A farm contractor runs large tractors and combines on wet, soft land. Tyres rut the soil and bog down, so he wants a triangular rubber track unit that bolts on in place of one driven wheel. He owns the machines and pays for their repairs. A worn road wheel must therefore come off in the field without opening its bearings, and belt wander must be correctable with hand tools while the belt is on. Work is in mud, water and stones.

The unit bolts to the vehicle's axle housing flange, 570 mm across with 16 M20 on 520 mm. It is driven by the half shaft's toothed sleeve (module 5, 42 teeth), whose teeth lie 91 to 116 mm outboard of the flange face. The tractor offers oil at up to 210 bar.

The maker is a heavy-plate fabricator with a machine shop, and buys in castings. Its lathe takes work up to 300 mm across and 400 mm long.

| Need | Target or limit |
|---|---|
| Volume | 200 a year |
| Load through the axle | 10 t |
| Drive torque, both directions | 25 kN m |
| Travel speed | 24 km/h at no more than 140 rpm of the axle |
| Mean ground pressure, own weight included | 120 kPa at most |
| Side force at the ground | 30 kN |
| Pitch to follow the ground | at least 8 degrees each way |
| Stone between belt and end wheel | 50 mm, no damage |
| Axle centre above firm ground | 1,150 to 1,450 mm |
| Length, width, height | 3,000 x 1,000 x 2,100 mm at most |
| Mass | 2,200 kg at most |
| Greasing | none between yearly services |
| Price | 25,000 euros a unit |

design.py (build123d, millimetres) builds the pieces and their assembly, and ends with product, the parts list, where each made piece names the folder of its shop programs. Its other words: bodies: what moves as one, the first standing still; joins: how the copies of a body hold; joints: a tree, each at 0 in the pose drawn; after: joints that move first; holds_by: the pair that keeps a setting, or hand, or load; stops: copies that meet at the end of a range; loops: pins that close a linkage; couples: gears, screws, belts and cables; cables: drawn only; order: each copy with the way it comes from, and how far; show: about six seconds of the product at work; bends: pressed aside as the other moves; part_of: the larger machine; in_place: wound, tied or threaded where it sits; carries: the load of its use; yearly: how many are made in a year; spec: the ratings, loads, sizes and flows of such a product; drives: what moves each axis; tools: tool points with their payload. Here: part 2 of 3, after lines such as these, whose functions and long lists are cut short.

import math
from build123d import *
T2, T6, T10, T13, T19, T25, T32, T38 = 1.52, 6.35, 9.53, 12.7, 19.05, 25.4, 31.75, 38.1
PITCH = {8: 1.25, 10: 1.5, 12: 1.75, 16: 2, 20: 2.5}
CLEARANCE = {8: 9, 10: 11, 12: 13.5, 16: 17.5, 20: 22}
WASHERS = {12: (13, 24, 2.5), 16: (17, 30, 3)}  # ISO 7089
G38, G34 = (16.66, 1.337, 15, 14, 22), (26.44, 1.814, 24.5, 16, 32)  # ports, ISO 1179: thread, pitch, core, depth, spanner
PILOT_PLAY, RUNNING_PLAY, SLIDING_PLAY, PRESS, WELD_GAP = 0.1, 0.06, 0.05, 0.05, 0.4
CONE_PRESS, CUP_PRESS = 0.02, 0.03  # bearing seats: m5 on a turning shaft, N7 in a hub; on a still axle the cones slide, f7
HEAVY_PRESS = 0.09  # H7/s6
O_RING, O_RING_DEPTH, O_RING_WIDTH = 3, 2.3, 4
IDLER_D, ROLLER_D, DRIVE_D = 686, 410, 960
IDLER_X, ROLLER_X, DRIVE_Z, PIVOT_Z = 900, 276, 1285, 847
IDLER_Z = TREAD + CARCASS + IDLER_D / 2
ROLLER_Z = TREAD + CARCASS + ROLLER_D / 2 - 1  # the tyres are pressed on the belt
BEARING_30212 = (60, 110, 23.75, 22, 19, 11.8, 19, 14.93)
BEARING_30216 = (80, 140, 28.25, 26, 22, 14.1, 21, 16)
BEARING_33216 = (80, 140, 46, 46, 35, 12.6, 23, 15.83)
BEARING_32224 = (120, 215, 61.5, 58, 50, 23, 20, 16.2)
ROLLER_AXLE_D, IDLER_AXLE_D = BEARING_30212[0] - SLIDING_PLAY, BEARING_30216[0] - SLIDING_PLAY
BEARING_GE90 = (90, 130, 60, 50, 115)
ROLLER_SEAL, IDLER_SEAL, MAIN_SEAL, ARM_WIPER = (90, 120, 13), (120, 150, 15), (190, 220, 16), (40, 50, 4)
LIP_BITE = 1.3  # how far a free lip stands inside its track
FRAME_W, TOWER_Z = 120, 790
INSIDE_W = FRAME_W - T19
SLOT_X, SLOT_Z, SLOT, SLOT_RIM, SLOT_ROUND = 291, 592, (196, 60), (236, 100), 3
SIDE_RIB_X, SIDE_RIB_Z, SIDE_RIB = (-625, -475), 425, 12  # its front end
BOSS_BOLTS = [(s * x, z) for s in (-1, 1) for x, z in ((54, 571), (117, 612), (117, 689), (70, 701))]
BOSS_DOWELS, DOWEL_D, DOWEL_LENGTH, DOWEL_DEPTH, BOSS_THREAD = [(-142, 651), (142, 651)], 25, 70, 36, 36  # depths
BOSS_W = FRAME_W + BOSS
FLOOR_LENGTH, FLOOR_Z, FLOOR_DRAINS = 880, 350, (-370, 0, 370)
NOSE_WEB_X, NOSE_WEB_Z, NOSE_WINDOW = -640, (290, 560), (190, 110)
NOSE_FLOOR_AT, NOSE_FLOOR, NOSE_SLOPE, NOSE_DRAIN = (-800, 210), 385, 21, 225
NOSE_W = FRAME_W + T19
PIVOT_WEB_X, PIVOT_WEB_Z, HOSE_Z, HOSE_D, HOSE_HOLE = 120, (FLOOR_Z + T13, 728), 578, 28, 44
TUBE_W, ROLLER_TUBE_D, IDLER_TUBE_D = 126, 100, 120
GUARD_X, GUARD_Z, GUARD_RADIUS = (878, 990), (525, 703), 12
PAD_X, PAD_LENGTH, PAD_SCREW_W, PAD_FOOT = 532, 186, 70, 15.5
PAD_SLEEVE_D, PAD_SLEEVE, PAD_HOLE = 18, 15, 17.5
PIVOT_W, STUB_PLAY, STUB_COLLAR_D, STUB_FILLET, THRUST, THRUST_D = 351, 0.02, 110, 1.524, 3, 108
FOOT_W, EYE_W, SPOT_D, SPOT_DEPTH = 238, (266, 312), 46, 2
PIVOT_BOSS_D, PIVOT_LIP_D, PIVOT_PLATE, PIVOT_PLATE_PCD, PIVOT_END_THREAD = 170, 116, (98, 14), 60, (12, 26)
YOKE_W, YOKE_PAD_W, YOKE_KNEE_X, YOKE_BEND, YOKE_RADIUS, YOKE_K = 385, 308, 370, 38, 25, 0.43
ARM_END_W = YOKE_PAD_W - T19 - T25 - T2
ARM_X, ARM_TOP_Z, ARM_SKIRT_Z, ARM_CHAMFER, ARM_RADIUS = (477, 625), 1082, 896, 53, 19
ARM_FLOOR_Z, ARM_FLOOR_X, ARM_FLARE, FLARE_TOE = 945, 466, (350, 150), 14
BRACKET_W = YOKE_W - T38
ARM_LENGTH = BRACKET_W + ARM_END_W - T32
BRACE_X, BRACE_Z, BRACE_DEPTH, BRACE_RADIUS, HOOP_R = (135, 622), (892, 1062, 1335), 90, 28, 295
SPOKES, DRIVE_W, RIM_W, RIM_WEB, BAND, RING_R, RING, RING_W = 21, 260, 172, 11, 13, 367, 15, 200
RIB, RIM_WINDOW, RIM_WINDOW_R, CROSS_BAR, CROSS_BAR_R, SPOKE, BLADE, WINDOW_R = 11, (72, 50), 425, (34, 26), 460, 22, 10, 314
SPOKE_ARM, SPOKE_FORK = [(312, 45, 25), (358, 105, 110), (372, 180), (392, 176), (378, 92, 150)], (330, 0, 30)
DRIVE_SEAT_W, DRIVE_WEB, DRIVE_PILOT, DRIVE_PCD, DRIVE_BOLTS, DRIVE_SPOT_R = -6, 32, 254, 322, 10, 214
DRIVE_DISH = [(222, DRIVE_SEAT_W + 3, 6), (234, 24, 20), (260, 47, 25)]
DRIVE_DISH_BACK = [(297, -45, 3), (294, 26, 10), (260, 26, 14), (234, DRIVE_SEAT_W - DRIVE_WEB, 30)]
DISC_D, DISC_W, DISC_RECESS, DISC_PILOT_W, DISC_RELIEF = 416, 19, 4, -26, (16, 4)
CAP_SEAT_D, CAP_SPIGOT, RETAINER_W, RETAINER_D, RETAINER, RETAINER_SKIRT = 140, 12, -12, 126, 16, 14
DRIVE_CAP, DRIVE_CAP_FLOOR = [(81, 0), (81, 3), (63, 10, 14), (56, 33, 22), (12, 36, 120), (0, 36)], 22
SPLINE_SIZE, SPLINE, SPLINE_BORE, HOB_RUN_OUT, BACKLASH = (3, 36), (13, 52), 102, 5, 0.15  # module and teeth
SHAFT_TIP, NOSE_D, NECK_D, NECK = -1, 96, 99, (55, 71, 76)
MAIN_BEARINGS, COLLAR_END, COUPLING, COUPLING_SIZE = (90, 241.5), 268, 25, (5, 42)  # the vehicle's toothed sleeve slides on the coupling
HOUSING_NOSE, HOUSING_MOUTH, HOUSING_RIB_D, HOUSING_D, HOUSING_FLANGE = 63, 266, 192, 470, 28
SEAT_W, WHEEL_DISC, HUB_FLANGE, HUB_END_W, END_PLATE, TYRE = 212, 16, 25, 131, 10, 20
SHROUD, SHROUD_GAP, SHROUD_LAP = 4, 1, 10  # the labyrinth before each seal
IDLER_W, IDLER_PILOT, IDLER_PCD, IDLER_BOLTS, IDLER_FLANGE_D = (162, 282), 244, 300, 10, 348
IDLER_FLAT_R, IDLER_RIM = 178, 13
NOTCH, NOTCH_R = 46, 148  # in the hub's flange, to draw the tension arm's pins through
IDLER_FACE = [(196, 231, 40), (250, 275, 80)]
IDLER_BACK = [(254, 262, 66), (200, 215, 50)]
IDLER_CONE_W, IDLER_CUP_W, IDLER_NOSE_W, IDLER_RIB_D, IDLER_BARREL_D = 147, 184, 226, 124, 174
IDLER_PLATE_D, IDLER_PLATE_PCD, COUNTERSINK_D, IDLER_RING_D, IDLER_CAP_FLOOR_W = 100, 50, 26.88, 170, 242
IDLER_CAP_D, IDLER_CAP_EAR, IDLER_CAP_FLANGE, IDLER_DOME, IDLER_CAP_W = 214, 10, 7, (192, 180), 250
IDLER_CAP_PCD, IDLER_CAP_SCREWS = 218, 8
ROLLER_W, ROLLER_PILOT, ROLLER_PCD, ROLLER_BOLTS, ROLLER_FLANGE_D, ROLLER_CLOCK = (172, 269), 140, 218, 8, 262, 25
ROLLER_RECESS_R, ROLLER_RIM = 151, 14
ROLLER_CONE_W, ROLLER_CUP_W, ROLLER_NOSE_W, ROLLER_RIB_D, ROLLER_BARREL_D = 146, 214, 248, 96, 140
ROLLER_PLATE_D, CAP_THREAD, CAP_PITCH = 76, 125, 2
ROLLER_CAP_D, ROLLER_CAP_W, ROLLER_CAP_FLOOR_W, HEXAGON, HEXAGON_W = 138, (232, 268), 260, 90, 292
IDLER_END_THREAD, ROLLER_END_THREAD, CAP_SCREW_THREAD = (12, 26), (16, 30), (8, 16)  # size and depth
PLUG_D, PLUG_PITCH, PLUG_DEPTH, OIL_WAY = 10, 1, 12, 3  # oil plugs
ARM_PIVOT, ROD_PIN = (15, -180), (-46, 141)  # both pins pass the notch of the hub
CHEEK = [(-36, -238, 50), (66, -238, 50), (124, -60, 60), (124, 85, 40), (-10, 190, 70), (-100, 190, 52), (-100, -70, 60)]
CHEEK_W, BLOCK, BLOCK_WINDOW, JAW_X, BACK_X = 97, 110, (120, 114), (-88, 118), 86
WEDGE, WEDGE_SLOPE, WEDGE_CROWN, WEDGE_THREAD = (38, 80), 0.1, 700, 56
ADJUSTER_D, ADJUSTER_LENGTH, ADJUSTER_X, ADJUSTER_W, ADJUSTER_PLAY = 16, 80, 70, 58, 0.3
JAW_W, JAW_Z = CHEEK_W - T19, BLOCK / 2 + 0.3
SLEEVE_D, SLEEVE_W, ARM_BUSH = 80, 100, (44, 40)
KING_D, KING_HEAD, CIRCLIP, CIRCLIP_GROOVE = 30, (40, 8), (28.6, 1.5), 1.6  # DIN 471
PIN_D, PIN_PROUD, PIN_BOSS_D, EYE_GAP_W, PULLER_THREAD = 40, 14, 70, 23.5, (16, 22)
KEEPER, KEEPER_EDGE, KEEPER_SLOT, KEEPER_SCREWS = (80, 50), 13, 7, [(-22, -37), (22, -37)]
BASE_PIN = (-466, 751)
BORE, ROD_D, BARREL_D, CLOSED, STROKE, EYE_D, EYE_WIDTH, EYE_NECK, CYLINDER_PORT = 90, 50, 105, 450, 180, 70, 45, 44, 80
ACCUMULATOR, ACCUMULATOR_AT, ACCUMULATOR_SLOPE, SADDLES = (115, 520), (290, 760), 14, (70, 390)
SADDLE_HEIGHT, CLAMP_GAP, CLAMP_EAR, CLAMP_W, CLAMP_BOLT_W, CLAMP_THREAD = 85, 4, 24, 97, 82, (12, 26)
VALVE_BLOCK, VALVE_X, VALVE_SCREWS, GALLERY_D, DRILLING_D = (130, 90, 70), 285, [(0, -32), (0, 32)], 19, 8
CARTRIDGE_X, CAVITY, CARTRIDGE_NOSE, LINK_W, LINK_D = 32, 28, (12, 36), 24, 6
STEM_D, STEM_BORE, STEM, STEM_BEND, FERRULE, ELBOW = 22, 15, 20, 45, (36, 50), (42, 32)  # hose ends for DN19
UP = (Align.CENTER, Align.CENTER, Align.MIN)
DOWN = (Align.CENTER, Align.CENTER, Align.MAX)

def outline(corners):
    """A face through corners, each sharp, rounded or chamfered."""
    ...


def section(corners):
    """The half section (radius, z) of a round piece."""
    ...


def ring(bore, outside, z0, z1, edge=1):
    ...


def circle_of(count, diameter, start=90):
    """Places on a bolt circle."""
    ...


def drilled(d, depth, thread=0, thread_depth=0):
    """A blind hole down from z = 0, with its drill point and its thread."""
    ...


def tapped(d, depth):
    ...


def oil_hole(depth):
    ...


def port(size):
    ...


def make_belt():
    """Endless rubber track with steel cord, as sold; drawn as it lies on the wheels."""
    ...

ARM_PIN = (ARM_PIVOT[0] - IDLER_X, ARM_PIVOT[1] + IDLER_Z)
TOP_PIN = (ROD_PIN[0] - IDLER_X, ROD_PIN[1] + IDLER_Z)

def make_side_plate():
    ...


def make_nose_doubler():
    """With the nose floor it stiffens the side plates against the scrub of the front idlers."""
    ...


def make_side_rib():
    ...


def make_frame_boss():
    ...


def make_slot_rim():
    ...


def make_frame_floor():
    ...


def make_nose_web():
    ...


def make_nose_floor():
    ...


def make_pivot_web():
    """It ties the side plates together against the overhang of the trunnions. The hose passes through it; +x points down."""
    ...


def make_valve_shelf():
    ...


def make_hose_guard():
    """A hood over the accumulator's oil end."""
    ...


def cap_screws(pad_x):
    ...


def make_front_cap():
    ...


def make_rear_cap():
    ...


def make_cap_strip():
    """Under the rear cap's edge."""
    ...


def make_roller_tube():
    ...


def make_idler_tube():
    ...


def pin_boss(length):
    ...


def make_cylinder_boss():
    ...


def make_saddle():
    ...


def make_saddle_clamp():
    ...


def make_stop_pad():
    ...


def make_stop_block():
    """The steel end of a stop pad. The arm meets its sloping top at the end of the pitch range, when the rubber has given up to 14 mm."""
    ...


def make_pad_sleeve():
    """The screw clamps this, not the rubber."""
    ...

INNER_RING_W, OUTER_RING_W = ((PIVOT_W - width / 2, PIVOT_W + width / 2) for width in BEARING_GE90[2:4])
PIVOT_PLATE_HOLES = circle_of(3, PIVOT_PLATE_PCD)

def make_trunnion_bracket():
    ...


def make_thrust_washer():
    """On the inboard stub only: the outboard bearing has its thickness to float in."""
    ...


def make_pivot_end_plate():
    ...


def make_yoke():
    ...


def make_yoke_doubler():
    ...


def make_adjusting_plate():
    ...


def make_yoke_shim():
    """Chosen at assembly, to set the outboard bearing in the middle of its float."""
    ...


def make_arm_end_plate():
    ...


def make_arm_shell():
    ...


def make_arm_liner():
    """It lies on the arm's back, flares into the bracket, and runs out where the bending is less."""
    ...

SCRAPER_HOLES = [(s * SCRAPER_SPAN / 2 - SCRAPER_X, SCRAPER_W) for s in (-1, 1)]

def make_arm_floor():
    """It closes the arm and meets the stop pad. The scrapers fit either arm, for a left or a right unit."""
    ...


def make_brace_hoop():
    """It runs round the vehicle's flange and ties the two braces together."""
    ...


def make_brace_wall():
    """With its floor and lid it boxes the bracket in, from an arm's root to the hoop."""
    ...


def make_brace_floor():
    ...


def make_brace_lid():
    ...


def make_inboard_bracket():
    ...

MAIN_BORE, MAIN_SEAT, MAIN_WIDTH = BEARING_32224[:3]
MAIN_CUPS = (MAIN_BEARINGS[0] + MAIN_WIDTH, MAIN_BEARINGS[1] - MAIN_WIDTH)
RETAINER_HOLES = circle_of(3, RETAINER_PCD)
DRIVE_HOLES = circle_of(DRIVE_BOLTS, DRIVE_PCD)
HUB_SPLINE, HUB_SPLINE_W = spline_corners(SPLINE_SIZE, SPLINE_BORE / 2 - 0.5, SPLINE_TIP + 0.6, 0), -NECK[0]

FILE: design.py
def make_centre_disc():
    """The drive flange: pressed on the shaft's bearing seat and on the retainer, splined between them, and bolted to the wheel."""
    pilot, boss, end, recess = (DRIVE_PILOT - PILOT_PLAY) / 2, MAIN_SEAL[0] / 2, -MAIN_BEARINGS[0], DISC_W - DISC_RECESS
    bore = [(MAIN_BORE / 2, end, -1), (MAIN_BORE / 2, HUB_SPLINE_W), (SPLINE_BORE / 2, HUB_SPLINE_W, -2), (SPLINE_BORE / 2, RETAINER_W),
            (RETAINER_D / 2, RETAINER_W), (RETAINER_D / 2, recess - CAP_SPIGOT, -1), (CAP_SEAT_D / 2, recess - CAP_SPIGOT), (CAP_SEAT_D / 2, recess, -1)]
    with BuildPart() as disc:
        revolve(section([*bore, (DRIVE_PILOT / 2, recess), (DRIVE_PILOT / 2, DISC_W, -1), (DISC_D / 2, DISC_W, -2), (DISC_D / 2, DRIVE_SEAT_W),
                         (pilot, DRIVE_SEAT_W), (pilot, DISC_PILOT_W, -1), (boss, DISC_PILOT_W), (boss, end + DISC_RELIEF[1], -1),
                         (boss - DISC_RELIEF[0], end + DISC_RELIEF[1]), (boss - DISC_RELIEF[0], end)]), Axis.Z)
        with BuildSketch(Plane.XY.offset(HUB_SPLINE_W)):
            Polygon(*HUB_SPLINE, align=None)
        extrude(amount=RETAINER_W - HUB_SPLINE_W, mode=Mode.SUBTRACT)
        with Locations(*DRIVE_HOLES):
            Hole(CLEARANCE[20] / 2)
    return disc.part


def end_plate(diameter, thickness, holes, bolt):
    with BuildPart() as plate:
        revolve(ring(0, diameter, 0, thickness), Axis.Z)
        with Locations(*holes):
            Hole(CLEARANCE[bolt] / 2)
    return plate.part


def cone_spacer(inner, outer, start, end):
    """Between two cones, ground to length: it sets the bearings' preload."""
    with BuildPart() as spacer:
        revolve(ring(inner[0] + 1, inner[0] + 14, start + inner[3], end - outer[3], 0.5), Axis.Z)
    return spacer.part


def make_main_spacer():
    return cone_spacer(BEARING_32224, BEARING_32224, *MAIN_BEARINGS)


def make_shaft_retainer():
    """Its skirt fits between the shaft's nose and the hub, and clamps the hub against the bearings."""
    outside, top = (RETAINER_D + CONE_PRESS) / 2, RETAINER_SKIRT + RETAINER
    with BuildPart() as retainer:
        revolve(section([(0, RETAINER_SKIRT), (NOSE_D / 2, RETAINER_SKIRT), (NOSE_D / 2, 0, -1), (outside, 0, -1), (outside, top, -5), (0, top)]), Axis.Z)
        with Locations(*RETAINER_HOLES):
            Hole(CLEARANCE[20] / 2)
    return retainer.part


def make_drive_cap():
    spigot = (CAP_SEAT_D + HEAVY_PRESS) / 2
    with BuildPart() as cap:
        revolve(section([(0, DRIVE_CAP_FLOOR), (46, DRIVE_CAP_FLOOR), (spigot - 6, -1), (spigot - 6, 1 - CAP_SPIGOT),
                         (spigot, 1 - CAP_SPIGOT, -1), (spigot, 0), *DRIVE_CAP]), Axis.Z)
    return cap.part


SPOKE_CLOCK = 90 + 180 / SPOKES


def between_spokes(inner, outer, spoke, corner):
    half = math.pi / SPOKES
    apex = spoke / 2 / math.sin(half)
    with BuildSketch() as gap:
        Circle(outer)
        Circle(inner, mode=Mode.SUBTRACT)
        Polygon((apex, 0), (apex + outer, -outer * math.tan(half)), (apex + outer, outer * math.tan(half)), align=None, mode=Mode.INTERSECT)
        fillet(gap.vertices(), corner)
    return gap.face()


def drive_rim():
    """One rim: a band, a web with oval windows, an inner ring, and a rib at each spoke."""
    r, floor = DRIVE_D / 2, RIM_W + RIM_WEB
    with BuildPart() as pocket:
        extrude(Plane.XY.offset(floor) * between_spokes(RING_R + RING, r - BAND, RIB, 6), DRIVE_W - floor + 1, dir=(0, 0, 1))
        draft(pocket.faces().filter_by(Plane.XY, reverse=True), Plane.XY.offset(floor), -1.5)
        fillet(pocket.edges().group_by(Axis.Z)[0], 4)
    with BuildPart() as window:
        with BuildSketch(Plane.XY.offset(RIM_W - 1)):
            with Locations((RIM_WINDOW_R, 0)):
                SlotOverall(*RIM_WINDOW, rotation=90)
        extrude(amount=RIM_WEB + 2)
        draft(window.faces().filter_by(Plane.XY, reverse=True), Plane.XY.offset(RIM_W - 1), -3)
    with BuildPart() as rim:
        revolve(section([(RING_R, RIM_W), (r, RIM_W), (r - 1.6, DRIVE_W, 3), (r - BAND + 3, DRIVE_W), (r - BAND + 2.9, DRIVE_W - 6),
                         (RING_R + RING - 1, RING_W), (RING_R + 1, RING_W, 3)]), Axis.Z)
        with PolarLocations(0, SPOKES, 90):
            add(pocket.part + window.part, mode=Mode.SUBTRACT)
    return rim.part


def drive_blade():
    """The web of a spoke, and the cross bar that pushes on a lug."""
    with BuildPart() as blade:
        web = [(WINDOW_R + 12, 0), (RING_R + 8, RIM_W - 40), (RING_R + 14, RIM_W + 2), (CROSS_BAR_R, RIM_W + 2)]
        extrude(section(web + [(r, -w) for r, w in web[:0:-1]]), BLADE / 2, both=True)
        with BuildSketch():
            with Locations((CROSS_BAR_R, 0)):
                RectangleRounded(*CROSS_BAR, 10)
        extrude(amount=RIM_W + 2, both=True)
    return blade.part


def drive_casting(bore, seat):
    """The wheel with its centre at a given bore and height."""
    rim, back = drive_rim(), DRIVE_SEAT_W - DRIVE_WEB
    spot = [(bore / 2, seat, -1), (DRIVE_SPOT_R, seat), (DRIVE_SPOT_R, DRIVE_DISH[0][1])] if seat < DRIVE_DISH[0][1] else [(bore / 2 + 1, seat)]
    far_arm = [(r, -w, *corner) for r, w, *corner in SPOKE_ARM[::-1]]
    with BuildPart() as wheel:
        revolve(section([(bore / 2, back), *spot, *DRIVE_DISH, *SPOKE_ARM, SPOKE_FORK, *far_arm, *DRIVE_DISH_BACK]), Axis.Z)
        with BuildSketch():
            with PolarLocations(0, SPOKES, 90):
                add(between_spokes(WINDOW_R, DRIVE_D / 2, SPOKE, 14))
        extrude(amount=DRIVE_W, both=True, mode=Mode.SUBTRACT)
        with PolarLocations(0, SPOKES, SPOKE_CLOCK):
            add(drive_blade())
        add([rim, Rot(0, 180, 0) * rim])
    return wheel.part


def make_drive_wheel():
    with BuildPart() as wheel:
        add(drive_casting(DRIVE_PILOT, DRIVE_SEAT_W))
        with Locations(*DRIVE_HOLES):
            Hole(20 / 2)
    return wheel.part


# Idlers and rollers

FACE_W = SEAT_W + WHEEL_DISC
DRAFT = math.tan(math.radians(1.2))
IDLER_HOLES = circle_of(IDLER_BOLTS, IDLER_PCD)
ROLLER_HOLES = circle_of(ROLLER_BOLTS, ROLLER_PCD, ROLLER_CLOCK)
IDLER_CAP_HOLES = circle_of(IDLER_CAP_SCREWS, IDLER_CAP_PCD)
IDLER_PLATE_HOLES = circle_of(3, IDLER_PLATE_PCD)
IDLER_AXLE_W = IDLER_CUP_W + BEARING_33216[2]
ROLLER_AXLE_W = ROLLER_CUP_W + BEARING_30212[2]
AXLE_SHORT = 1  # so that the end plate clamps the cones, not the axle's end


def rim_seat(diameter, span):
    """The drafted seat of a tyre, from the wheel's face to its back."""
    r = diameter / 2 - TYRE
    return [(r - (span[1] - span[0]) * DRAFT, span[1]), (r, span[0])]


def idler_dish():
    """The idler's section outside its machined centre, from the face round to the back."""
    (face, _), (back, _) = rim_seat(IDLER_D, IDLER_W)
    return [*IDLER_FACE, (face, IDLER_W[1], 3), (back, IDLER_W[0]), (back - IDLER_RIM + 2, IDLER_W[0]), (face - IDLER_RIM, IDLER_W[1] - 15, 10), *IDLER_BACK]


def roller_dish():
    (face, _), (back, _) = rim_seat(ROLLER_D, ROLLER_W)
    return [(ROLLER_RECESS_R - 2, FACE_W + 2, 4), (ROLLER_RECESS_R, ROLLER_W[1], 3), (face, ROLLER_W[1], 3), (back, ROLLER_W[0]),
            (back - ROLLER_RIM + 2, ROLLER_W[0]), (face - ROLLER_RIM - 2, SEAT_W - 2, 14)]


def wheel_centre(pilot, flat_r, dish):
    """Pilot bore and the two machined faces, sunk into the cast dish."""
    return [(flat_r, dish[-1][1]), (flat_r, SEAT_W), (pilot / 2, SEAT_W, -1), (pilot / 2, FACE_W), (flat_r, FACE_W), (flat_r, dish[0][1])]


IDLER_CAST = [(IDLER_FLAT_R + 1, FACE_W + 2), *idler_dish(), (IDLER_FLAT_R + 1, SEAT_W - 2)]
ROLLER_FLAT_R = ROLLER_FLANGE_D / 2 + 3


def road_wheel(pilot, flat_r, dish, holes):
    with BuildPart() as wheel:
        revolve(section([*wheel_centre(pilot, flat_r, dish), *dish]), Axis.Z)
        with Locations(*holes):
            Hole(CLEARANCE[20] / 2)
    return wheel.part


def make_idler_wheel():
    return road_wheel(IDLER_PILOT, IDLER_FLAT_R, IDLER_CAST, IDLER_HOLES)


def make_roller_wheel():
    return road_wheel(ROLLER_PILOT, ROLLER_FLAT_R, roller_dish(), ROLLER_HOLES)


def tyre(diameter, span):
    (face, _), (back, _) = rim_seat(diameter, span)
    front = span[1] - 3
    with BuildPart() as band:
        revolve(section([(back, span[0]), (diameter / 2, span[0], 6), (diameter / 2, span[1], 6), (face + 3, span[1], 1.5), (face + 3 * DRAFT, front)]), Axis.Z)
    return band.part


def make_idler_tyre():
    return tyre(IDLER_D, IDLER_W)


def make_roller_tyre():
    return tyre(ROLLER_D, ROLLER_W)


def hub_bore(bearing, seal, cone_w, cup_w, rib_d, nose_w):
    """Two cup seats with a rib between, and the seal's seat, from the nose to the inner end."""
    seat, inner, shoulder = (bearing[1] - CUP_PRESS) / 2, cone_w + bearing[2], HUB_END_W + seal[2]
    return [(seat, nose_w, -1), (seat, cup_w), (rib_d / 2, cup_w), (rib_d / 2, inner), (seat, inner), (seat, shoulder, -1),
            (seal[1] / 2, shoulder), (seal[1] / 2, HUB_END_W, -1)]


IDLER_GROOVE = (IDLER_RING_D - 1, IDLER_RING_D - 1 + 2 * O_RING_WIDTH)
IDLER_LAND_W = HUB_END_W + SHROUD_LAP + SHROUD_GAP
IDLER_HUB_BACK = [(IDLER_BARREL_D / 2 + 4, IDLER_LAND_W), (IDLER_BARREL_D / 2 + 6, SEAT_W - HUB_FLANGE, 12), (IDLER_FLANGE_D / 2 - 1, SEAT_W - HUB_FLANGE, 3)]


def hub_notch():
    """It lies between two bolts."""
    with BuildPart() as notch:
        with BuildSketch(Plane.XY.offset(SEAT_W)):
            SlotCenterPoint((IDLER_FLANGE_D / 2, 0), (NOTCH_R, 0), NOTCH)
        extrude(amount=-HUB_FLANGE - 1)
        draft(notch.faces().filter_by(Plane.XY, reverse=True), Plane.XY.offset(SEAT_W), 1.5)
    return notch.part


def make_idler_hub():
    pilot = (IDLER_PILOT - PILOT_PLAY) / 2
    with BuildPart() as hub:
        revolve(section([*hub_bore(BEARING_30216, IDLER_SEAL, IDLER_CONE_W, IDLER_CUP_W, IDLER_RIB_D, IDLER_NOSE_W),
                         (IDLER_BARREL_D / 2, HUB_END_W, -1), (IDLER_BARREL_D / 2, IDLER_LAND_W), *IDLER_HUB_BACK,
                         (IDLER_FLANGE_D / 2, SEAT_W), (pilot, SEAT_W), (pilot, IDLER_NOSE_W, -1)]), Axis.Z)
        revolve(ring(*IDLER_GROOVE, IDLER_NOSE_W - O_RING_DEPTH, IDLER_NOSE_W, 0), Axis.Z, mode=Mode.SUBTRACT)
        add(hub_notch(), mode=Mode.SUBTRACT)
        with Locations(*IDLER_HOLES):
            Hole(20 / 2)
        with Locations(*[(x, y, IDLER_NOSE_W) for x, y in IDLER_CAP_HOLES]):
            add(tapped(*CAP_SCREW_THREAD), mode=Mode.SUBTRACT)
    return hub.part


def make_roller_hub():
    pilot, thread, shoulder = (ROLLER_PILOT - PILOT_PLAY) / 2, CAP_THREAD / 2, ROLLER_CAP_W[0]
    groove = [(thread - O_RING_DEPTH, shoulder), (thread - O_RING_DEPTH, shoulder + O_RING_WIDTH), (thread, shoulder + O_RING_WIDTH)]
    with BuildPart() as hub:
        revolve(section([*hub_bore(BEARING_30212, ROLLER_SEAL, ROLLER_CONE_W, ROLLER_CUP_W, ROLLER_RIB_D, ROLLER_NOSE_W),
                         (ROLLER_BARREL_D / 2, HUB_END_W, -1), (ROLLER_BARREL_D / 2, SEAT_W - HUB_FLANGE, 10),
                         (ROLLER_FLANGE_D / 2, SEAT_W - HUB_FLANGE, -1), (ROLLER_FLANGE_D / 2, SEAT_W, -1),
                         (pilot, SEAT_W, 1.2), (pilot, shoulder, -1), *groove, (thread, ROLLER_NOSE_W, -1.5)]), Axis.Z)
        with Locations(*ROLLER_HOLES):
            Hole(20 / 2)
    return hub.part


def idler_cap_blank():
    spigot, flange, floor = (BEARING_30216[1] - PILOT_PLAY) / 2, IDLER_NOSE_W + IDLER_CAP_FLANGE, IDLER_CAP_FLOOR_W
    rim = IDLER_CAP_PCD / 2 + IDLER_CAP_EAR + 0.5
    with BuildPart() as cap:
        revolve(section([(PLUG_D / 2, floor), (spigot - 3, floor), (spigot - 3, IDLER_NOSE_W - 3), (spigot, IDLER_NOSE_W - 3, -1), (spigot, IDLER_NOSE_W),
                         (rim, IDLER_NOSE_W), (rim, flange), (IDLER_DOME[0] / 2, flange, 2), (IDLER_DOME[1] / 2, IDLER_CAP_W, 5),
                         (PLUG_D / 2, IDLER_CAP_W)]), Axis.Z)
    return cap.part


def idler_cap_flange():
    """Round, with an ear at each screw."""
    with BuildSketch() as flange:
        Circle(IDLER_CAP_D / 2)
        with Locations(*IDLER_CAP_HOLES):
            Circle(IDLER_CAP_EAR)
        fillet([v for v in flange.vertices() if abs(math.hypot(v.X, v.Y) - IDLER_CAP_D / 2) < 0.01], 10)
    return flange.face()


def make_idler_cap():
    with BuildPart() as cap:
        add(idler_cap_blank())
        extrude(idler_cap_flange(), IDLER_CAP_W, mode=Mode.INTERSECT)
        with Locations(*IDLER_CAP_HOLES):
            Hole(CLEARANCE[8] / 2)
    return cap.part


def roller_cap_blank():
    corner = HEXAGON / math.sqrt(3)
    with BuildPart() as cap:
        revolve(section([(0, ROLLER_CAP_FLOOR_W), (CAP_THREAD / 2, ROLLER_CAP_FLOOR_W), (CAP_THREAD / 2, ROLLER_CAP_W[0], -0.5),
                         (ROLLER_CAP_D / 2, ROLLER_CAP_W[0], -0.5), (ROLLER_CAP_D / 2, ROLLER_CAP_W[1], 4),
                         (corner, ROLLER_CAP_W[1]), (corner, HEXAGON_W, -2), (0, HEXAGON_W)]), Axis.Z)
    return cap.part


def make_roller_cap():
    with BuildPart() as cap:
        add(roller_cap_blank())
        with BuildSketch(Plane.XY.offset(ROLLER_CAP_W[1])):
            Circle(ROLLER_CAP_D / 2)
            RegularPolygon(HEXAGON / 2, 6, major_radius=False, mode=Mode.SUBTRACT)
        extrude(amount=HEXAGON_W - ROLLER_CAP_W[1], mode=Mode.SUBTRACT)
        with Locations((0, 0, HEXAGON_W)):
            Hole((PLUG_D - PLUG_PITCH) / 2)
            Hole(PLUG_D / 2, PLUG_DEPTH)
    return cap.part


def axle(d, half, holes, bolt, depth):
    with BuildPart() as bar:
        revolve(ring(0, d, AXLE_SHORT - half, half - AXLE_SHORT), Axis.Z)
        for turn in (0, 180):
            with Locations(Rot(0, turn, 0)):
                with Locations(*[(x, y, half - AXLE_SHORT) for x, y in holes]):
                    add(tapped(bolt, depth), mode=Mode.SUBTRACT)
    return bar.part


def make_rear_axle():
    return axle(IDLER_AXLE_D, IDLER_AXLE_W, IDLER_PLATE_HOLES, *IDLER_END_THREAD)


def make_front_axle():
    with BuildPart() as bar:
        add(make_rear_axle())
        with Locations(Plane.XZ):
            Hole(KING_D / 2)
    return bar.part


def make_roller_axle():
    return axle(ROLLER_AXLE_D, ROLLER_AXLE_W, [(0, 0)], *ROLLER_END_THREAD)


def seal_sleeve(axle_d, seal, cone_w, barrel_d):
    """Shrunk on the axle: the inner cone's shoulder, the seal's seat, and a shroud that laps over the hub's end."""
    bore, lip, floor, edge = (axle_d - PRESS) / 2, barrel_d / 2 + SHROUD_GAP, TUBE_W + SHROUD, HUB_END_W + SHROUD_LAP
    with BuildPart() as sleeve:
        revolve(section([(bore, TUBE_W, -1), (lip + SHROUD, TUBE_W, -1), (lip + SHROUD, edge, -1), (lip, edge), (lip, floor), (seal[0] / 2, floor),
                         (seal[0] / 2, cone_w, -2), (bore, cone_w, -1)]), Axis.Z)
    return sleeve.part


def make_idler_sleeve():
    return seal_sleeve(IDLER_AXLE_D, IDLER_SEAL, IDLER_CONE_W, IDLER_BARREL_D)


def make_roller_sleeve():
    return seal_sleeve(ROLLER_AXLE_D, ROLLER_SEAL, ROLLER_CONE_W, ROLLER_BARREL_D)


def make_idler_spacer():
    return cone_spacer(BEARING_30216, BEARING_33216, IDLER_CONE_W, IDLER_AXLE_W)


def make_roller_spacer():
    return cone_spacer(BEARING_30212, BEARING_30212, ROLLER_CONE_W, ROLLER_AXLE_W)


def make_idler_end_plate():
    with BuildPart() as plate:
        revolve(ring(0, IDLER_PLATE_D, 0, END_PLATE), Axis.Z)
        with Locations(*[(x, y, END_PLATE) for x, y in IDLER_PLATE_HOLES]):
            CounterSinkHole(CLEARANCE[12] / 2, COUNTERSINK_D / 2, counter_sink_angle=90)
    return plate.part


def make_roller_end_plate():
    return end_plate(ROLLER_PLATE_D, END_PLATE, [(0, 0)], 16)


# The tensioner

ADJUSTER_HOLES = [(ADJUSTER_X, y) for y in (-ADJUSTER_W, ADJUSTER_W)]
BLOCK_BACK = BLOCK / 2 * (1 - WEDGE_SLOPE)  # of its sloping face, at the axle's height
CHEEK_KEEPER_SCREWS = [(ROD_PIN[0] + x, ROD_PIN[1] + z) for x, z in KEEPER_SCREWS]


def make_arm_cheek():
    with BuildPart() as cheek:
        extrude(outline(CHEEK), T19)
        with BuildSketch():
            RectangleRounded(*BLOCK_WINDOW, 4)
            with Locations(ARM_PIVOT):
                Circle((SLEEVE_D + WELD_GAP) / 2)
            with Locations(ROD_PIN):
                Circle(PIN_D / 2)
            with Locations(*CHEEK_KEEPER_SCREWS):
                Circle(10 / 2)
        extrude(amount=T19, mode=Mode.SUBTRACT)
    return cheek.part


def make_arm_jaw():
    with BuildPart() as jaw:
        with Locations((sum(JAW_X) / 2, 0)):
            Box(JAW_X[1] - JAW_X[0], 2 * JAW_W, T19, align=UP)
        Hole(KING_D / 2)
        with Locations(*ADJUSTER_HOLES):
            Hole(CLEARANCE[ADJUSTER_D] / 2)  # for the screws above; below they drain
    return jaw.part


def make_arm_back():
    with BuildPart() as back:
        Box(2 * JAW_Z, 2 * JAW_W, T32, align=UP)
    return back.part


def wedge_plan():
    """Its back is crowned, so that it can turn with the axle block and still lie flat on it."""
    half, back = WEDGE[0] / 2, BACK_X - ADJUSTER_X
    front, edge = BLOCK_BACK - ADJUSTER_X - WEDGE_SLOPE * WEDGE[1] / 2, back - WEDGE_CROWN + math.sqrt(WEDGE_CROWN**2 - half**2)
    with BuildSketch() as plan:
        with BuildLine():
            Polyline((edge, half), (front, half), (front, -half), (edge, -half))
            ThreePointArc((edge, -half), (back, 0), (edge, half))
        make_face()
    return plan.face()


def make_wedge():
    """Two of them, drawn up behind the axle block, set the toe of the front idlers and lock it."""
    with BuildPart() as wedge:
        extrude(wedge_plan(), WEDGE[1] / 2, both=True)
        split(bisect_by=Plane((BLOCK_BACK - ADJUSTER_X, 0, 0), z_dir=(1, 0, -WEDGE_SLOPE)))
        Hole((ADJUSTER_D - PITCH[ADJUSTER_D]) / 2)
        with Locations((0, 0, WEDGE[1] / 2)):
            Hole(ADJUSTER_D / 2, WEDGE_THREAD)
    return wedge.part


def make_arm_sleeve():
    bore, seat, shoulder = ARM_BUSH[0] / 2, ARM_WIPER[1] / 2, SLEEVE_W - ARM_WIPER[2] - 0.5
    half = [(bore, shoulder, -1), (seat, shoulder), (seat, SLEEVE_W, -0.5), (SLEEVE_D / 2, SLEEVE_W, -1)]
    with BuildPart() as sleeve:
        revolve(section(half + [(r, -w, *corner) for r, w, *corner in half[::-1]]), Axis.Z)
    return sleeve.part


def make_arm_boss():
    return pin_boss(JAW_W - EYE_GAP_W)


def make_axle_block():
    with BuildPart() as block:
        Box(BLOCK, BLOCK, 2 * TUBE_W)
        Hole((IDLER_AXLE_D + SLIDING_PLAY) / 2)
        chamfer(block.edges().filter_by(GeomType.CIRCLE), 1)
        with Locations(Plane.XZ):
            Hole(KING_D / 2)
        split(bisect_by=Plane((BLOCK_BACK, 0, 0), z_dir=(-1, WEDGE_SLOPE, 0)))
    return block.part


KING_Z = JAW_Z + T19
KING_GROOVE, KING_END = (-KING_Z - 0.8 - CIRCLIP_GROOVE, -KING_Z - 0.8), -KING_Z - 9


def make_king_pin():
    r, groove, (low, high) = (KING_D - RUNNING_PLAY) / 2, CIRCLIP[0] / 2, KING_GROOVE
    with BuildPart() as pin:
        revolve(section([(0, KING_END), (r, KING_END, -1.5), (r, low), (groove, low), (groove, high), (r, high),
                         (r, KING_Z - CIRCLIP_GROOVE), (groove, KING_Z - CIRCLIP_GROOVE), (groove, KING_Z),
                         (KING_HEAD[0] / 2, KING_Z), (KING_HEAD[0] / 2, KING_Z + KING_HEAD[1], -1), (0, KING_Z + KING_HEAD[1])]), Axis.Z)
    return pin.part


def kept_pin(face_w):
    """A pin with a slot for its keeper (DIN 15058) and a thread for the puller."""
    with BuildPart() as pin:
        revolve(ring(0, PIN_D - RUNNING_PLAY, -face_w - 2, face_w + PIN_PROUD, 2), Axis.Z)
        with Locations((0, -KEEPER_EDGE, face_w + T6 / 2)):
            Box(PIN_D, PIN_D, KEEPER_SLOT, align=(Align.CENTER, Align.MAX, Align.CENTER), mode=Mode.SUBTRACT)
        with Locations((0, 0, face_w + PIN_PROUD)):
            add(tapped(*PULLER_THREAD), mode=Mode.SUBTRACT)
    return pin.part


def make_frame_pin():
    return kept_pin(FRAME_W)


def make_arm_pin():
    return kept_pin(NOSE_W)


def make_rod_pin():
    return kept_pin(CHEEK_W)


def make_keeper():
    with BuildPart() as keeper:
        with BuildSketch():
            with Locations((0, -KEEPER_EDGE - 0.2 - KEEPER[1] / 2)):
                RectangleRounded(*KEEPER, 9)
            with Locations(*KEEPER_SCREWS):
                Circle(CLEARANCE[10] / 2, mode=Mode.SUBTRACT)
        extrude(amount=T6)
    return keeper.part


def valve_mouth(x, y, z):
    """On the face of the block that a point lies in, pointing out of it."""
    way = [math.copysign(abs(2 * v) == size, v) for v, size in zip((x, y, z), VALVE_BLOCK)]
    return Plane((x, y, z), z_dir=way).location


VALVE_END, VALVE_SIDE, VALVE_TOP = (size / 2 for size in VALVE_BLOCK)
GALLERY_Z = HOSE_Z - SLOT_Z
HOSE_MOUTHS = [valve_mouth(x, 0, GALLERY_Z) for x in (-VALVE_END, VALVE_END)]
REDUCER_MOUTH, RELIEF_MOUTH = (valve_mouth(x, 0, VALVE_TOP) for x in (-CARTRIDGE_X, CARTRIDGE_X))
FILL_MOUTH, RETURN_MOUTH = (valve_mouth(x, VALVE_SIDE, -GALLERY_Z) for x in (-CARTRIDGE_X, CARTRIDGE_X))
GAUGE_MOUTH, BLEED_MOUTH = (valve_mouth(CARTRIDGE_X, -VALVE_SIDE, z) for z in (GALLERY_Z, -GALLERY_Z))
LINK_MOUTH = valve_mouth(CARTRIDGE_X, -LINK_W, VALVE_TOP)
CAVITY_MOUTHS, SIDE_MOUTHS = [REDUCER_MOUTH, RELIEF_MOUTH, BLEED_MOUTH], [FILL_MOUTH, RETURN_MOUTH, GAUGE_MOUTH]


def make_valve_block():
    """The reducing and relief valves stand on the gallery, with the fill and return drillings at their sides.
    A plugged link leads from the gauge's drilling to the bleed valve, which opens into the return."""
    with BuildPart() as block:
        Box(*VALVE_BLOCK)
        with Locations(*HOSE_MOUTHS):
            add([port(G34), drilled(GALLERY_D, VALVE_END)], mode=Mode.SUBTRACT)
        with Locations(*CAVITY_MOUTHS):
            add([port(G38), drilled(G38[2], CAVITY), drilled(CARTRIDGE_NOSE[0], VALVE_SIDE)], mode=Mode.SUBTRACT)
        with Locations(*SIDE_MOUTHS):
            add([port(G38), drilled(DRILLING_D, VALVE_SIDE)], mode=Mode.SUBTRACT)
        with Locations(LINK_MOUTH):
            add([oil_hole(PLUG_DEPTH + 3), drilled(LINK_D, VALVE_TOP - GALLERY_Z)], mode=Mode.SUBTRACT)
        with Locations(*VALVE_SCREWS):
            Hole(CLEARANCE[8] / 2)
    return block.part


# Bought parts

def bearing_cone_of(size):
    """Half the roller's taper, its lean, its distance from the apex, and the apex."""
    bore, outside, width, cone, _, roller, _, angle = size
    lean = math.atan2(math.sin(math.radians(angle)), math.cos(math.radians(angle)) + 2 * roller / (bore + outside))
    slant = (bore + outside) / 4 / math.sin(lean)
    return math.radians(angle) - lean, lean, slant, width - 0.53 * cone - slant * math.cos(lean)


def make_bearing_cup(size):
    apex, slope, cup = bearing_cone_of(size)[3], math.tan(math.radians(size[7])), size[4]
    with BuildPart() as outer:
        revolve(section([(0.04 - apex * slope, 0), (size[1] / 2, 0, 1.5), (size[1] / 2, cup), (0.04 + (cup - apex) * slope, cup)]), Axis.Z)
    return outer.part

def make_bearing_cone(size):
    bore, _, width, cone, _, roller, count, _ = size
    half, lean, slant, apex = bearing_cone_of(size)
    low, high, long = width - 0.87 * cone, width - 0.19 * cone, 0.64 * cone
    r_low, r_high = ((z - apex) * math.tan(lean - half) + 0.3 for z in (low, high))
    with BuildPart() as inner:
        revolve(section([(bore / 2, width - cone, -1), (r_low + 0.12 * roller, width - cone), (r_low + 0.12 * roller, low - 0.5),
                         (r_low, low - 0.5), (r_high, high + 1), (r_high + 0.35 * roller, high + 1), (r_high + 0.35 * roller, width),
                         (bore / 2, width, 2.5)]), Axis.Z)
        with Locations(*[Rot(0, 0, 360 * k / count) * Pos(0, 0, apex) * Rot(0, math.degrees(lean), 0) * Pos(0, 0, slant) for k in range(count)]):
            Cone((slant - long / 2) * math.tan(half), (slant + long / 2) * math.tan(half), long)
    return inner.part


def make_pivot_ball():
    bore, _, _, _, sphere = BEARING_GE90
    with BuildPart() as inner:
        revolve(ring(bore, sphere + 10, *INNER_RING_W), Axis.Z)
        with Locations((0, 0, PIVOT_W)):
            Sphere(sphere / 2, mode=Mode.INTERSECT)
    return inner.part


def make_pivot_race():
    bore, outside, _, _, sphere = BEARING_GE90
    with BuildPart() as outer:
        revolve(ring(bore, outside, *OUTER_RING_W), Axis.Z)
        with Locations((0, 0, PIVOT_W)):
            Sphere(sphere / 2 + 0.04, mode=Mode.SUBTRACT)
    return outer.part


def make_seal(shaft, bore, width):
    """The case of a cassette seal, with its lips. The air side lies on z = 0."""
    track, outer = shaft / 2 + 3, bore / 2
    lips = [p for z in (width - 2, width - 6) for p in ((track + 2.5, z + 2), (track - LIP_BITE, z + 1), (track - LIP_BITE, z - 0.5), (track + 2.5, z - 1))]
    with BuildPart() as seal:
        revolve(section([(outer - 2.5, 0), (outer, 0, -0.7), (outer, width, -0.7), *lips, (track + 2.5, 4.5), (track + 5.5, 2.2), (track + 5.5, 4.5),
                         (outer - 2.5, 4.5)]), Axis.Z)
    return seal.part


def make_seal_ring(shaft, bore, width):
    """The cassette's own steel track, which grips the shaft."""
    r, bore_r = shaft / 2, (shaft - HEAVY_PRESS) / 2
    with BuildPart() as track:
        revolve(section([(bore_r, 0, -0.7), (bore / 2 - 3, 0), (bore / 2 - 3, 2.5), (r + 3, 2.5), (r + 3, width), (bore_r, width, -0.7)]), Axis.Z)
    return track.part


def make_wiper():
    r, outer, width = ARM_WIPER[0] / 2, ARM_WIPER[1] / 2, ARM_WIPER[2]
    with BuildPart() as wiper:
        revolve(section([(r + 1, 0), (outer, 0, -0.4), (outer, width), (outer - 1.2, width), (outer - 1.2, 1.2), (r + 2, 1.2), (r + 1, width),
                         (r - 0.1, width)]), Axis.Z)
    return wiper.part


def make_o_ring(bore):
    with BuildPart() as cord:
        Torus((bore + O_RING) / 2, O_RING / 2)
    return cord.part


def hexagon(flats, height):
    with BuildPart() as head:
        with BuildSketch():
            RegularPolygon(flats / 2, 6, major_radius=False)
        extrude(amount=height)
        Cone(0.475 * flats + 1.732 * height, 0.475 * flats, height, align=UP, mode=Mode.INTERSECT)
    return head.part


def shank(d, length):
    return section([(0, 0), (d / 2, 0), (d / 2, -length, -0.6), (0, -length)])


def make_hex_bolt(d, length):
    with BuildPart() as bolt:
        add(hexagon(1.5 * d, 0.625 * d))
        revolve(shank(d, length), Axis.Z)
    return bolt.part


def make_thin_nut(d):
    with BuildPart() as nut:
        add(hexagon(1.5 * d, d / 2))
        Hole(d / 2)
    return nut.part


def make_flange_bolt(length):
    with BuildPart() as bolt:
        add(hexagon(30, 18))
        revolve(section([(0, 0), (21.5, 0), (21.5, 3), (14, 5.5), (0, 5.5)]), Axis.Z)
        revolve(shank(20, length), Axis.Z)
    return bolt.part


def socket_screw(d, length, head, key):
    with BuildPart() as screw:
        revolve(section([(0, 0), *head, (0, head[-1][1])]), Axis.Z)
        revolve(shank(d, length), Axis.Z)
        with BuildSketch(Plane.XY.offset(head[-1][1])):
            RegularPolygon(key / 2, 6, major_radius=False)
        extrude(amount=-0.6 * head[-1][1], mode=Mode.SUBTRACT)
    return screw.part


def make_button_screw(d, length):
    return socket_screw(d, length, [(0.875 * d, 0), (0.875 * d, 0.1 * d), (0.68 * d, 0.42 * d, 0.5 * d), (0.4 * d, 0.55 * d)], {8: 5, 10: 6}[d])


def make_cap_screw(d, length):
    radius, key = {8: (6.5, 6), 12: (9, 10)}[d]
    return socket_screw(d, length, [(radius, 0), (radius, d, -0.08 * d)], key)


def make_countersunk_screw(d, length):
    """ISO 10642; its face lies on z = 0."""
    head = 0.62 * d
    with BuildPart() as screw:
        revolve(section([(0, 0), (d / 2 + head, 0), (d / 2, -head), (d / 2, -length, -0.6), (0, -length)]), Axis.Z)
        with BuildSketch():
            RegularPolygon(8 / 2, 6, major_radius=False)
        extrude(amount=-4.3, mode=Mode.SUBTRACT)
    return screw.part


def make_oil_plug():
    return socket_screw(PLUG_D, 8, [(7, 0), (7, 4, -0.5)], 5)


def make_taper_plug():
    with BuildPart() as plug:
        revolve(shank(PLUG_D, 8), Axis.Z)
        with BuildSketch():
            RegularPolygon(5 / 2, 6, major_radius=False)
        extrude(amount=-4, mode=Mode.SUBTRACT)
    return plug.part


def make_grommet():
    hole, lip = HOSE_HOLE / 2, T13 / 2
    with BuildPart() as grommet:
        half = [(HOSE_D / 2 + 0.5, lip + 3, 1.5), (hole + 3, lip + 3, 2), (hole + 3, lip), (hole, lip)]
        revolve(section(half + [(r, -z, *corner) for r, z, *corner in half[::-1]]), Axis.Z)
    return grommet.part


def make_washer(d):
    bore, outside, thickness = WASHERS[d]
    with BuildPart() as washer:
        revolve(ring(bore, outside, 0, thickness, 0), Axis.Z)
    return washer.part


def slit_tube(bore, outside, length, slit):
    with BuildPart() as tube:
        revolve(ring(bore, outside, 0, length, (outside - bore) / 8), Axis.Z)
        Box(slit, outside, length, align=(Align.CENTER, Align.MAX, Align.MIN), mode=Mode.SUBTRACT)
    return tube.part


def make_circlip():
    r = CIRCLIP[0] / 2
    with BuildPart() as clip:
        with BuildSketch():
            with Locations((0, 0.7)):
                Circle(r + 2.8)
            with Locations((-4.1, -r - 1.6), (4.1, -r - 1.6)):
                Circle(2.6)
                Circle(1, mode=Mode.SUBTRACT)
            Circle(r, mode=Mode.SUBTRACT)
            Rectangle(4.2, 2 * r, align=(Align.CENTER, Align.MAX), mode=Mode.SUBTRACT)
        extrude(amount=CIRCLIP[1])
    return clip.part


def cylinder_eye(z, way):
    with BuildPart() as eye:
        with BuildSketch(Plane.XZ):
            with Locations((0, z)):
                Circle(EYE_D / 2)
                with Locations((0, way * (EYE_NECK + 1) / 2)):
                    Rectangle(ROD_D, EYE_NECK + 1)
                Circle(PIN_D / 2 + 0.05, mode=Mode.SUBTRACT)
        extrude(amount=EYE_WIDTH / 2, both=True)
    return eye.part


CYLINDER_MOUTH = Location((BARREL_D / 2 + 12, 0, CYLINDER_PORT), (0, 90, 0))
CYLINDER_FRONT, CYLINDER_BASE, GLAND, PISTON = CLOSED - EYE_NECK - 12, CYLINDER_PORT - 10, 48, 40


def make_cylinder_barrel():
    """Single acting, with its port below."""
    with BuildPart() as barrel:
        revolve(section([(0, EYE_NECK), (BARREL_D / 2, EYE_NECK, -3), (BARREL_D / 2, CYLINDER_FRONT, -3), (ROD_D / 2 + 0.05, CYLINDER_FRONT),
                         (ROD_D / 2 + 0.05, CYLINDER_FRONT - GLAND), (BORE / 2, CYLINDER_FRONT - GLAND),
                         (BORE / 2, CYLINDER_BASE), (0, CYLINDER_BASE)]), Axis.Z)
        add(cylinder_eye(0, 1))
        with Locations(CYLINDER_MOUTH):
            Cylinder(20, 18, align=DOWN)
            Hole(G34[0] / 2, G34[3])
            Hole(GALLERY_D / 2, 26)
    return barrel.part


def make_cylinder_rod():
    back = CYLINDER_FRONT - GLAND - STROKE - PISTON
    with BuildPart() as rod:
        revolve(section([(0, back), (BORE / 2 - 0.05, back), (BORE / 2 - 0.05, back + PISTON), (ROD_D / 2, back + PISTON), (ROD_D / 2, CLOSED - EYE_NECK),
                         (0, CLOSED - EYE_NECK)]), Axis.Z)
        add(cylinder_eye(CLOSED, -1))
    return rod.part


def make_accumulator():
    """Gas valve at z = 0, oil port at the far end."""
    r, length = ACCUMULATOR[0] / 2, ACCUMULATOR[1]
    with BuildPart() as vessel:
        revolve(section([(0, -28), (14, -28, 3), (14, 0), (r, 0, 8), (r, length, 8), (G34[0] / 2, length), (G34[0] / 2, length - G34[3]),
                         (GALLERY_D / 2, length - G34[3]), (GALLERY_D / 2, length - 30), (r - 7.5, length - 30), (r - 7.5, 30), (0, 30)]), Axis.Z)
    return vessel.part


def port_fitting(size, body, passage=0):
    """A stud and a hexagon, with a body above them."""
    thread, _, _, depth, flats = size
    with BuildPart() as fitting:
        add(hexagon(flats, 12))
        revolve(shank(thread, depth - 2), Axis.Z)
        revolve(section([(0, 11), (body[0][0], 11), *body, (0, body[-1][1])]), Axis.Z)
        if passage:
            Hole(passage / 2)
    return fitting.part


def hose_tip(angle):
    """Where the hose leaves an end whose stem is bent toward +x."""
    return Pos(STEM_BEND, 0, STEM) * Rot(0, angle, 0) * Pos(-STEM_BEND, 0, FERRULE[1])


def make_hose_end(angle):
    with BuildPart() as ferrule:
        revolve(ring(STEM_BORE, FERRULE[0], -FERRULE[1], 0), Axis.Z)
    with BuildPart() as end:
        add(port_fitting(G34, [(STEM_D / 2, STEM)], STEM_BORE))
        if angle:
            with BuildSketch(Plane.XY.offset(STEM)):
                Circle(STEM_D / 2)
                Circle(STEM_BORE / 2, mode=Mode.SUBTRACT)
            revolve(axis=Axis((STEM_BEND, 0, STEM), (0, 1, 0)), revolution_arc=angle)
        with Locations(hose_tip(angle)):
            add(ferrule.part)
    return end.part


ELBOW_MOUTH = Location((ELBOW[0], 0, ELBOW[1]), (0, 90, 0))


def make_port_elbow():
    with BuildPart() as elbow:
        add(port_fitting(G34, [(15, ELBOW[1])]))
        with Locations((0, 0, ELBOW[1])):
            Sphere(18)
            Hole(STEM_BORE / 2, ELBOW[1] + G34[3])
        with Locations(ELBOW_MOUTH):
            Cylinder(18, ELBOW[0], align=DOWN)
            Hole(G34[0] / 2, G34[3])
            Hole(STEM_BORE / 2, ELBOW[0] + STEM_BORE / 2)
    return elbow.part


def make_coupling():
    return port_fitting(G38, [(10.5, 30), (8.5, 30), (8.5, 36), (7, 38), (8.5, 40), (8.5, 50, -1.5)])


def make_test_point():
    return port_fitting(G38, [(8, 20), (10, 20), (10, 36, 2)])


def cartridge(body):
    """A screw-in valve. Its nose seals in the cavity's small bore, between the side port and the end port."""
    with BuildPart() as valve:
        add(port_fitting(G38, body))
        revolve(shank(CARTRIDGE_NOSE[0] - RUNNING_PLAY, CARTRIDGE_NOSE[1]), Axis.Z)
    return valve.part


def make_bleed_valve():
    return cartridge([(6, 24), (3.5, 24), (3.5, 30), (10, 30, 1), (10, 40, 2)])


def make_spring_valve():
    return cartridge([(10.5, 52, -1), (6, 52), (6, 64, -1)])


# Places. Side 1 is outboard, side -1 inboard.

SIDES = (1, -1)
FLIP = Rot(0, 180, 0)


def at(x=0, z=0, w=0, side=1):
    return Plane((x, -side * w, z), x_dir=(side, 0, 0), z_dir=(0, -side, 0)).location


def flat(thickness, face_w, side, x=0, z=0):
    """For a plate that lies the same way on both sides, its outer face at face_w."""
    return at(x, z, face_w - thickness if side > 0 else -face_w)


def pair(start_w, length):
    """For a piece of the support that is drawn behind the middle and turned round for the front."""
    return [at(w=start_w), at(w=-start_w - length, side=-1)]


def around(places, holes, w):
    return [place * Pos(x, y, w) for place in places for x, y in holes]


IDLERS = [at(x, IDLER_Z, 0, side) for x in (-IDLER_X, IDLER_X) for side in SIDES]
ROLLERS = [at(x, ROLLER_Z, 0, side) for x in (-ROLLER_X, ROLLER_X) for side in SIDES]
PIVOTS = [at(0, PIVOT_Z, 0, side) for side in SIDES]
BOTH = [at(side=side) for side in SIDES]
OUTBOARD, INBOARD = at(0, DRIVE_Z), at(0, DRIVE_Z, 0, -1)
FRONT = Pos(-IDLER_X, 0, IDLER_Z)
PINS = [at(*BASE_PIN), at(*ARM_PIN) * Rot(0, 0, 90), at(*TOP_PIN)]
KEEPERS = [pin * Pos(0, 0, w) for pin, w in zip(PINS, (FRAME_W, NOSE_W, CHEEK_W))]
PUSH = Vector(TOP_PIN[0] - BASE_PIN[0], 0, TOP_PIN[1] - BASE_PIN[1])
CYLINDER = Plane((BASE_PIN[0], 0, BASE_PIN[1]), x_dir=(-PUSH.Z, 0, PUSH.X), z_dir=PUSH).location
VESSEL = Pos(ACCUMULATOR_AT[0], 0, ACCUMULATOR_AT[1]) * Rot(0, 90 + ACCUMULATOR_SLOPE, 0) * Rot(0, 0, 90)
CRADLES = [VESSEL * Pos(0, 0, s) for s in SADDLES]
CLAMP_BOLTS = [c * Location((x, CLAMP_GAP / 2 + CLAMP_EAR, T25 / 2), (-90, 0, 0)) for c in CRADLES for x in (-CLAMP_BOLT_W, CLAMP_BOLT_W)]
VALVE = Pos(VALVE_X, 0, SLOT_Z)
PORT_ELBOW = VESSEL * Pos(0, 0, ACCUMULATOR[1]) * Rot(0, 0, -90)
HOSE_ENDS = [*[VALVE * mouth for mouth in HOSE_MOUTHS], CYLINDER * CYLINDER_MOUTH, PORT_ELBOW * ELBOW_MOUTH]
HOSE_TIPS = [end * hose_tip(angle) for end, angle in zip(HOSE_ENDS, (0, 0, 45, 90))]
PADS = [Pos(x, 0, TOWER_Z + T13) for x in (-PAD_X, PAD_X)]
PAD_HOLES = cap_screws(0)
STOP_BLOCKS = [at(s * PAD_X, TOWER_Z + T13, w, s) for s in (-1, 1) for w in (INSIDE_W, -FRAME_W)]
WEDGES = around([FRONT], ADJUSTER_HOLES, 0)
ACROSS = Rot(0, 90, 0)
GROMMETS = [Pos(x, 0, HOSE_Z) * ACROSS for x in (-PIVOT_WEB_X, PIVOT_WEB_X)]
TUBES = [(-ROLLER_X, ROLLER_Z, ROLLER_AXLE_D), (ROLLER_X, ROLLER_Z, ROLLER_AXLE_D), (IDLER_X, IDLER_Z, IDLER_AXLE_D)]
SCRAPERS = [Pos(0, 0, ARM_FLOOR_Z) * Rot(180, 0, 0), Pos(0, 0, ARM_FLOOR_Z - T10)]
SCRAPER_SEATS = [Pos(x, -s * y, ARM_FLOOR_Z - T10) * FLIP for s in SIDES for x, y in SCRAPER_HOLES]
IDLER_BEARINGS = [hub * Pos(0, 0, IDLER_CONE_W + BEARING_30216[2]) * FLIP for hub in IDLERS]
OUTER_BEARINGS = [hub * Pos(0, 0, IDLER_CUP_W) for hub in IDLERS]
ROLLER_BEARINGS = [hub * seat for hub in ROLLERS for seat in (Pos(0, 0, ROLLER_CONE_W + BEARING_30212[2]) * FLIP, Pos(0, 0, ROLLER_CUP_W))]
SHAFT_BEARINGS = [INBOARD * Pos(0, 0, MAIN_CUPS[0]) * FLIP, INBOARD * Pos(0, 0, MAIN_CUPS[1])]
SHAFT_SEALS = [INBOARD * Pos(0, 0, HOUSING_NOSE), INBOARD * Pos(0, 0, HOUSING_MOUTH) * FLIP]


def copies(piece, places):
    return [place * piece for place in places]


if __name__ == "__main__":
    assembly = Compound(children=[
        *copies(make_side_plate(), [flat(T19, FRAME_W, side) for side in SIDES]),  # Side plate
        *copies(make_frame_boss(), [at(w=FRAME_W, side=side) for side in SIDES]),  # Frame boss
        *copies(make_slot_rim(), [at(x, SLOT_Z, FRAME_W, side) for side in SIDES for x in (-SLOT_X, SLOT_X)]),  # Slot rim
        *copies(make_nose_doubler(), [flat(T19, NOSE_W, side) for side in SIDES]),  # Nose doubler
        *copies(make_side_rib(), [Pos(0, -FRAME_W, SIDE_RIB_Z + T6) * Rot(180, 0, 0), Pos(0, FRAME_W, SIDE_RIB_Z)]),  # Side rib
        *copies(make_cap_strip(), [flat(T6, FRAME_W + T6, side) for side in SIDES]),  # Cap strip
        Pos(0, 0, FLOOR_Z) * make_frame_floor(),  # Frame floor-1
        Pos(NOSE_FLOOR_AT[0], 0, NOSE_FLOOR_AT[1]) * Rot(0, -NOSE_SLOPE, 0) * make_nose_floor(),  # Nose floor-1
        Pos(NOSE_WEB_X - T13 / 2, 0, sum(NOSE_WEB_Z) / 2) * ACROSS * make_nose_web(),  # Nose web-1
        *copies(make_pivot_web(), [g * Pos(0, 0, -T13 / 2) for g in GROMMETS]),  # Pivot web
        *copies(make_grommet(), GROMMETS),  # Grommet
        VALVE * Pos(0, 0, -VALVE_TOP - T13) * make_valve_shelf(),  # Valve shelf-1
        Pos(0, 0, TOWER_Z) * make_front_cap(),  # Front cap-1
        Pos(0, 0, TOWER_Z) * make_rear_cap(),  # Rear cap-1
        *copies(make_stop_block(), STOP_BLOCKS),  # Stop block
        Pos(GUARD_X[0], 0, GUARD_Z[0]) * Plane.YZ.location * make_hose_guard(),  # Hose guard-1
        *copies(make_roller_tube(), ROLLERS[::2]),  # Roller tube
        IDLERS[2] * make_idler_tube(),  # Idler tube-1
        *copies(make_cylinder_boss(), [at(*BASE_PIN, EYE_GAP_W, side) for side in SIDES]),  # Cylinder boss
        *copies(make_saddle(), CRADLES),  # Saddle
        *copies(make_saddle_clamp(), CRADLES),  # Saddle clamp
        *copies(make_hex_bolt(12, 50), CLAMP_BOLTS),  # Clamp bolt
        VESSEL * make_accumulator(),  # Accumulator-1
        VALVE * make_valve_block(),  # Valve block-1
        *copies(make_cap_screw(8, 80), around([VALVE], VALVE_SCREWS, VALVE_TOP)),  # Block screw
        VALVE * REDUCER_MOUTH * make_spring_valve(),  # Reducing valve-1
        VALVE * RELIEF_MOUTH * make_spring_valve(),  # Relief valve-1
        VALVE * FILL_MOUTH * make_coupling(),  # Fill coupling-1
        VALVE * RETURN_MOUTH * make_coupling(),  # Return coupling-1
        VALVE * GAUGE_MOUTH * make_test_point(),  # Test point-1
        VALVE * BLEED_MOUTH * make_bleed_valve(),  # Bleed valve-1
        *copies(make_hose_end(0), HOSE_ENDS[:2]),  # Hose end
        HOSE_ENDS[2] * make_hose_end(45),  # Hose bend-1
        HOSE_ENDS[3] * make_hose_end(90),  # Hose elbow-1
        PORT_ELBOW * make_port_elbow(),  # Port elbow-1
        *copies(make_stop_pad(), PADS),  # Stop pad
        *copies(make_pad_sleeve(), around(PADS, PAD_HOLES, 0)),  # Pad sleeve
        *copies(make_washer(12), around(PADS, PAD_HOLES, PAD_SLEEVE)),  # Pad washer
        *copies(make_cap_screw(12, 30), around(PADS, PAD_HOLES, PAD_SLEEVE + WASHERS[12][2])),  # Pad screw
        *copies(make_trunnion_bracket(), BOTH),  # Trunnion bracket
        *copies(make_pivot_ball(), PIVOTS),  # Pivot ball
        PIVOTS[1] * make_thrust_washer(),  # Thrust washer-1
        PIVOTS[1] * Pos(0, 0, INNER_RING_W[1]) * make_pivot_end_plate(),  # Pivot end plate-1
        *copies(make_hex_bolt(12, 35), around(PIVOTS[1:], PIVOT_PLATE_HOLES, INNER_RING_W[1] + PIVOT_PLATE[1])),  # Pivot end bolt
        *copies(make_flange_bolt(70), around(BOTH, BOSS_BOLTS, FOOT_W - SPOT_DEPTH)),  # Trunnion bolt
        *copies(slit_tube(15, DOWEL_D, DOWEL_LENGTH, 2.5), around(BOTH, BOSS_DOWELS, BOSS_W - DOWEL_DEPTH + 2)),  # Spring dowel
        make_belt(),  # Belt-1

        BOTH[1] * Pos(0, 0, BRACKET_W) * make_inboard_bracket(),  # Inboard bracket-1
        *copies(make_arm_shell(), pair(-BRACKET_W, ARM_LENGTH)),  # Arm shell
        *copies(make_arm_liner(), [Pos(0, 0, ARM_TOP_Z), Pos(0, 0, ARM_TOP_Z + T25) * FLIP]),  # Arm liner
        *copies(make_arm_floor(), [Pos(0, 0, ARM_FLOOR_Z), Pos(0, 0, ARM_FLOOR_Z + T19) * FLIP]),  # Arm floor
        *copies(make_arm_end_plate(), pair(ARM_END_W - T32, T32)),  # Arm end plate
        *copies(make_brace_wall(), pair(-YOKE_W - BRACE_DEPTH, BRACE_DEPTH)),  # Brace wall
        *copies(make_brace_floor(), pair(-YOKE_W - BRACE_DEPTH, BRACE_DEPTH)),  # Brace floor
        at(w=-YOKE_W - BRACE_DEPTH) * make_brace_hoop(),  # Brace hoop-1
        *copies(make_brace_lid(), pair(-YOKE_W - BRACE_DEPTH - T10, T10)),  # Brace lid
        *copies(make_yoke_shim(), pair(ARM_END_W, T2)),  # Yoke shim
        *copies(make_adjusting_plate(), pair(ARM_END_W + T2, T25)),  # Adjusting plate
        BOTH[0] * make_yoke(),  # Yoke-1
        at(w=YOKE_W - T19 - T13) * make_yoke_doubler(),  # Yoke doubler-1
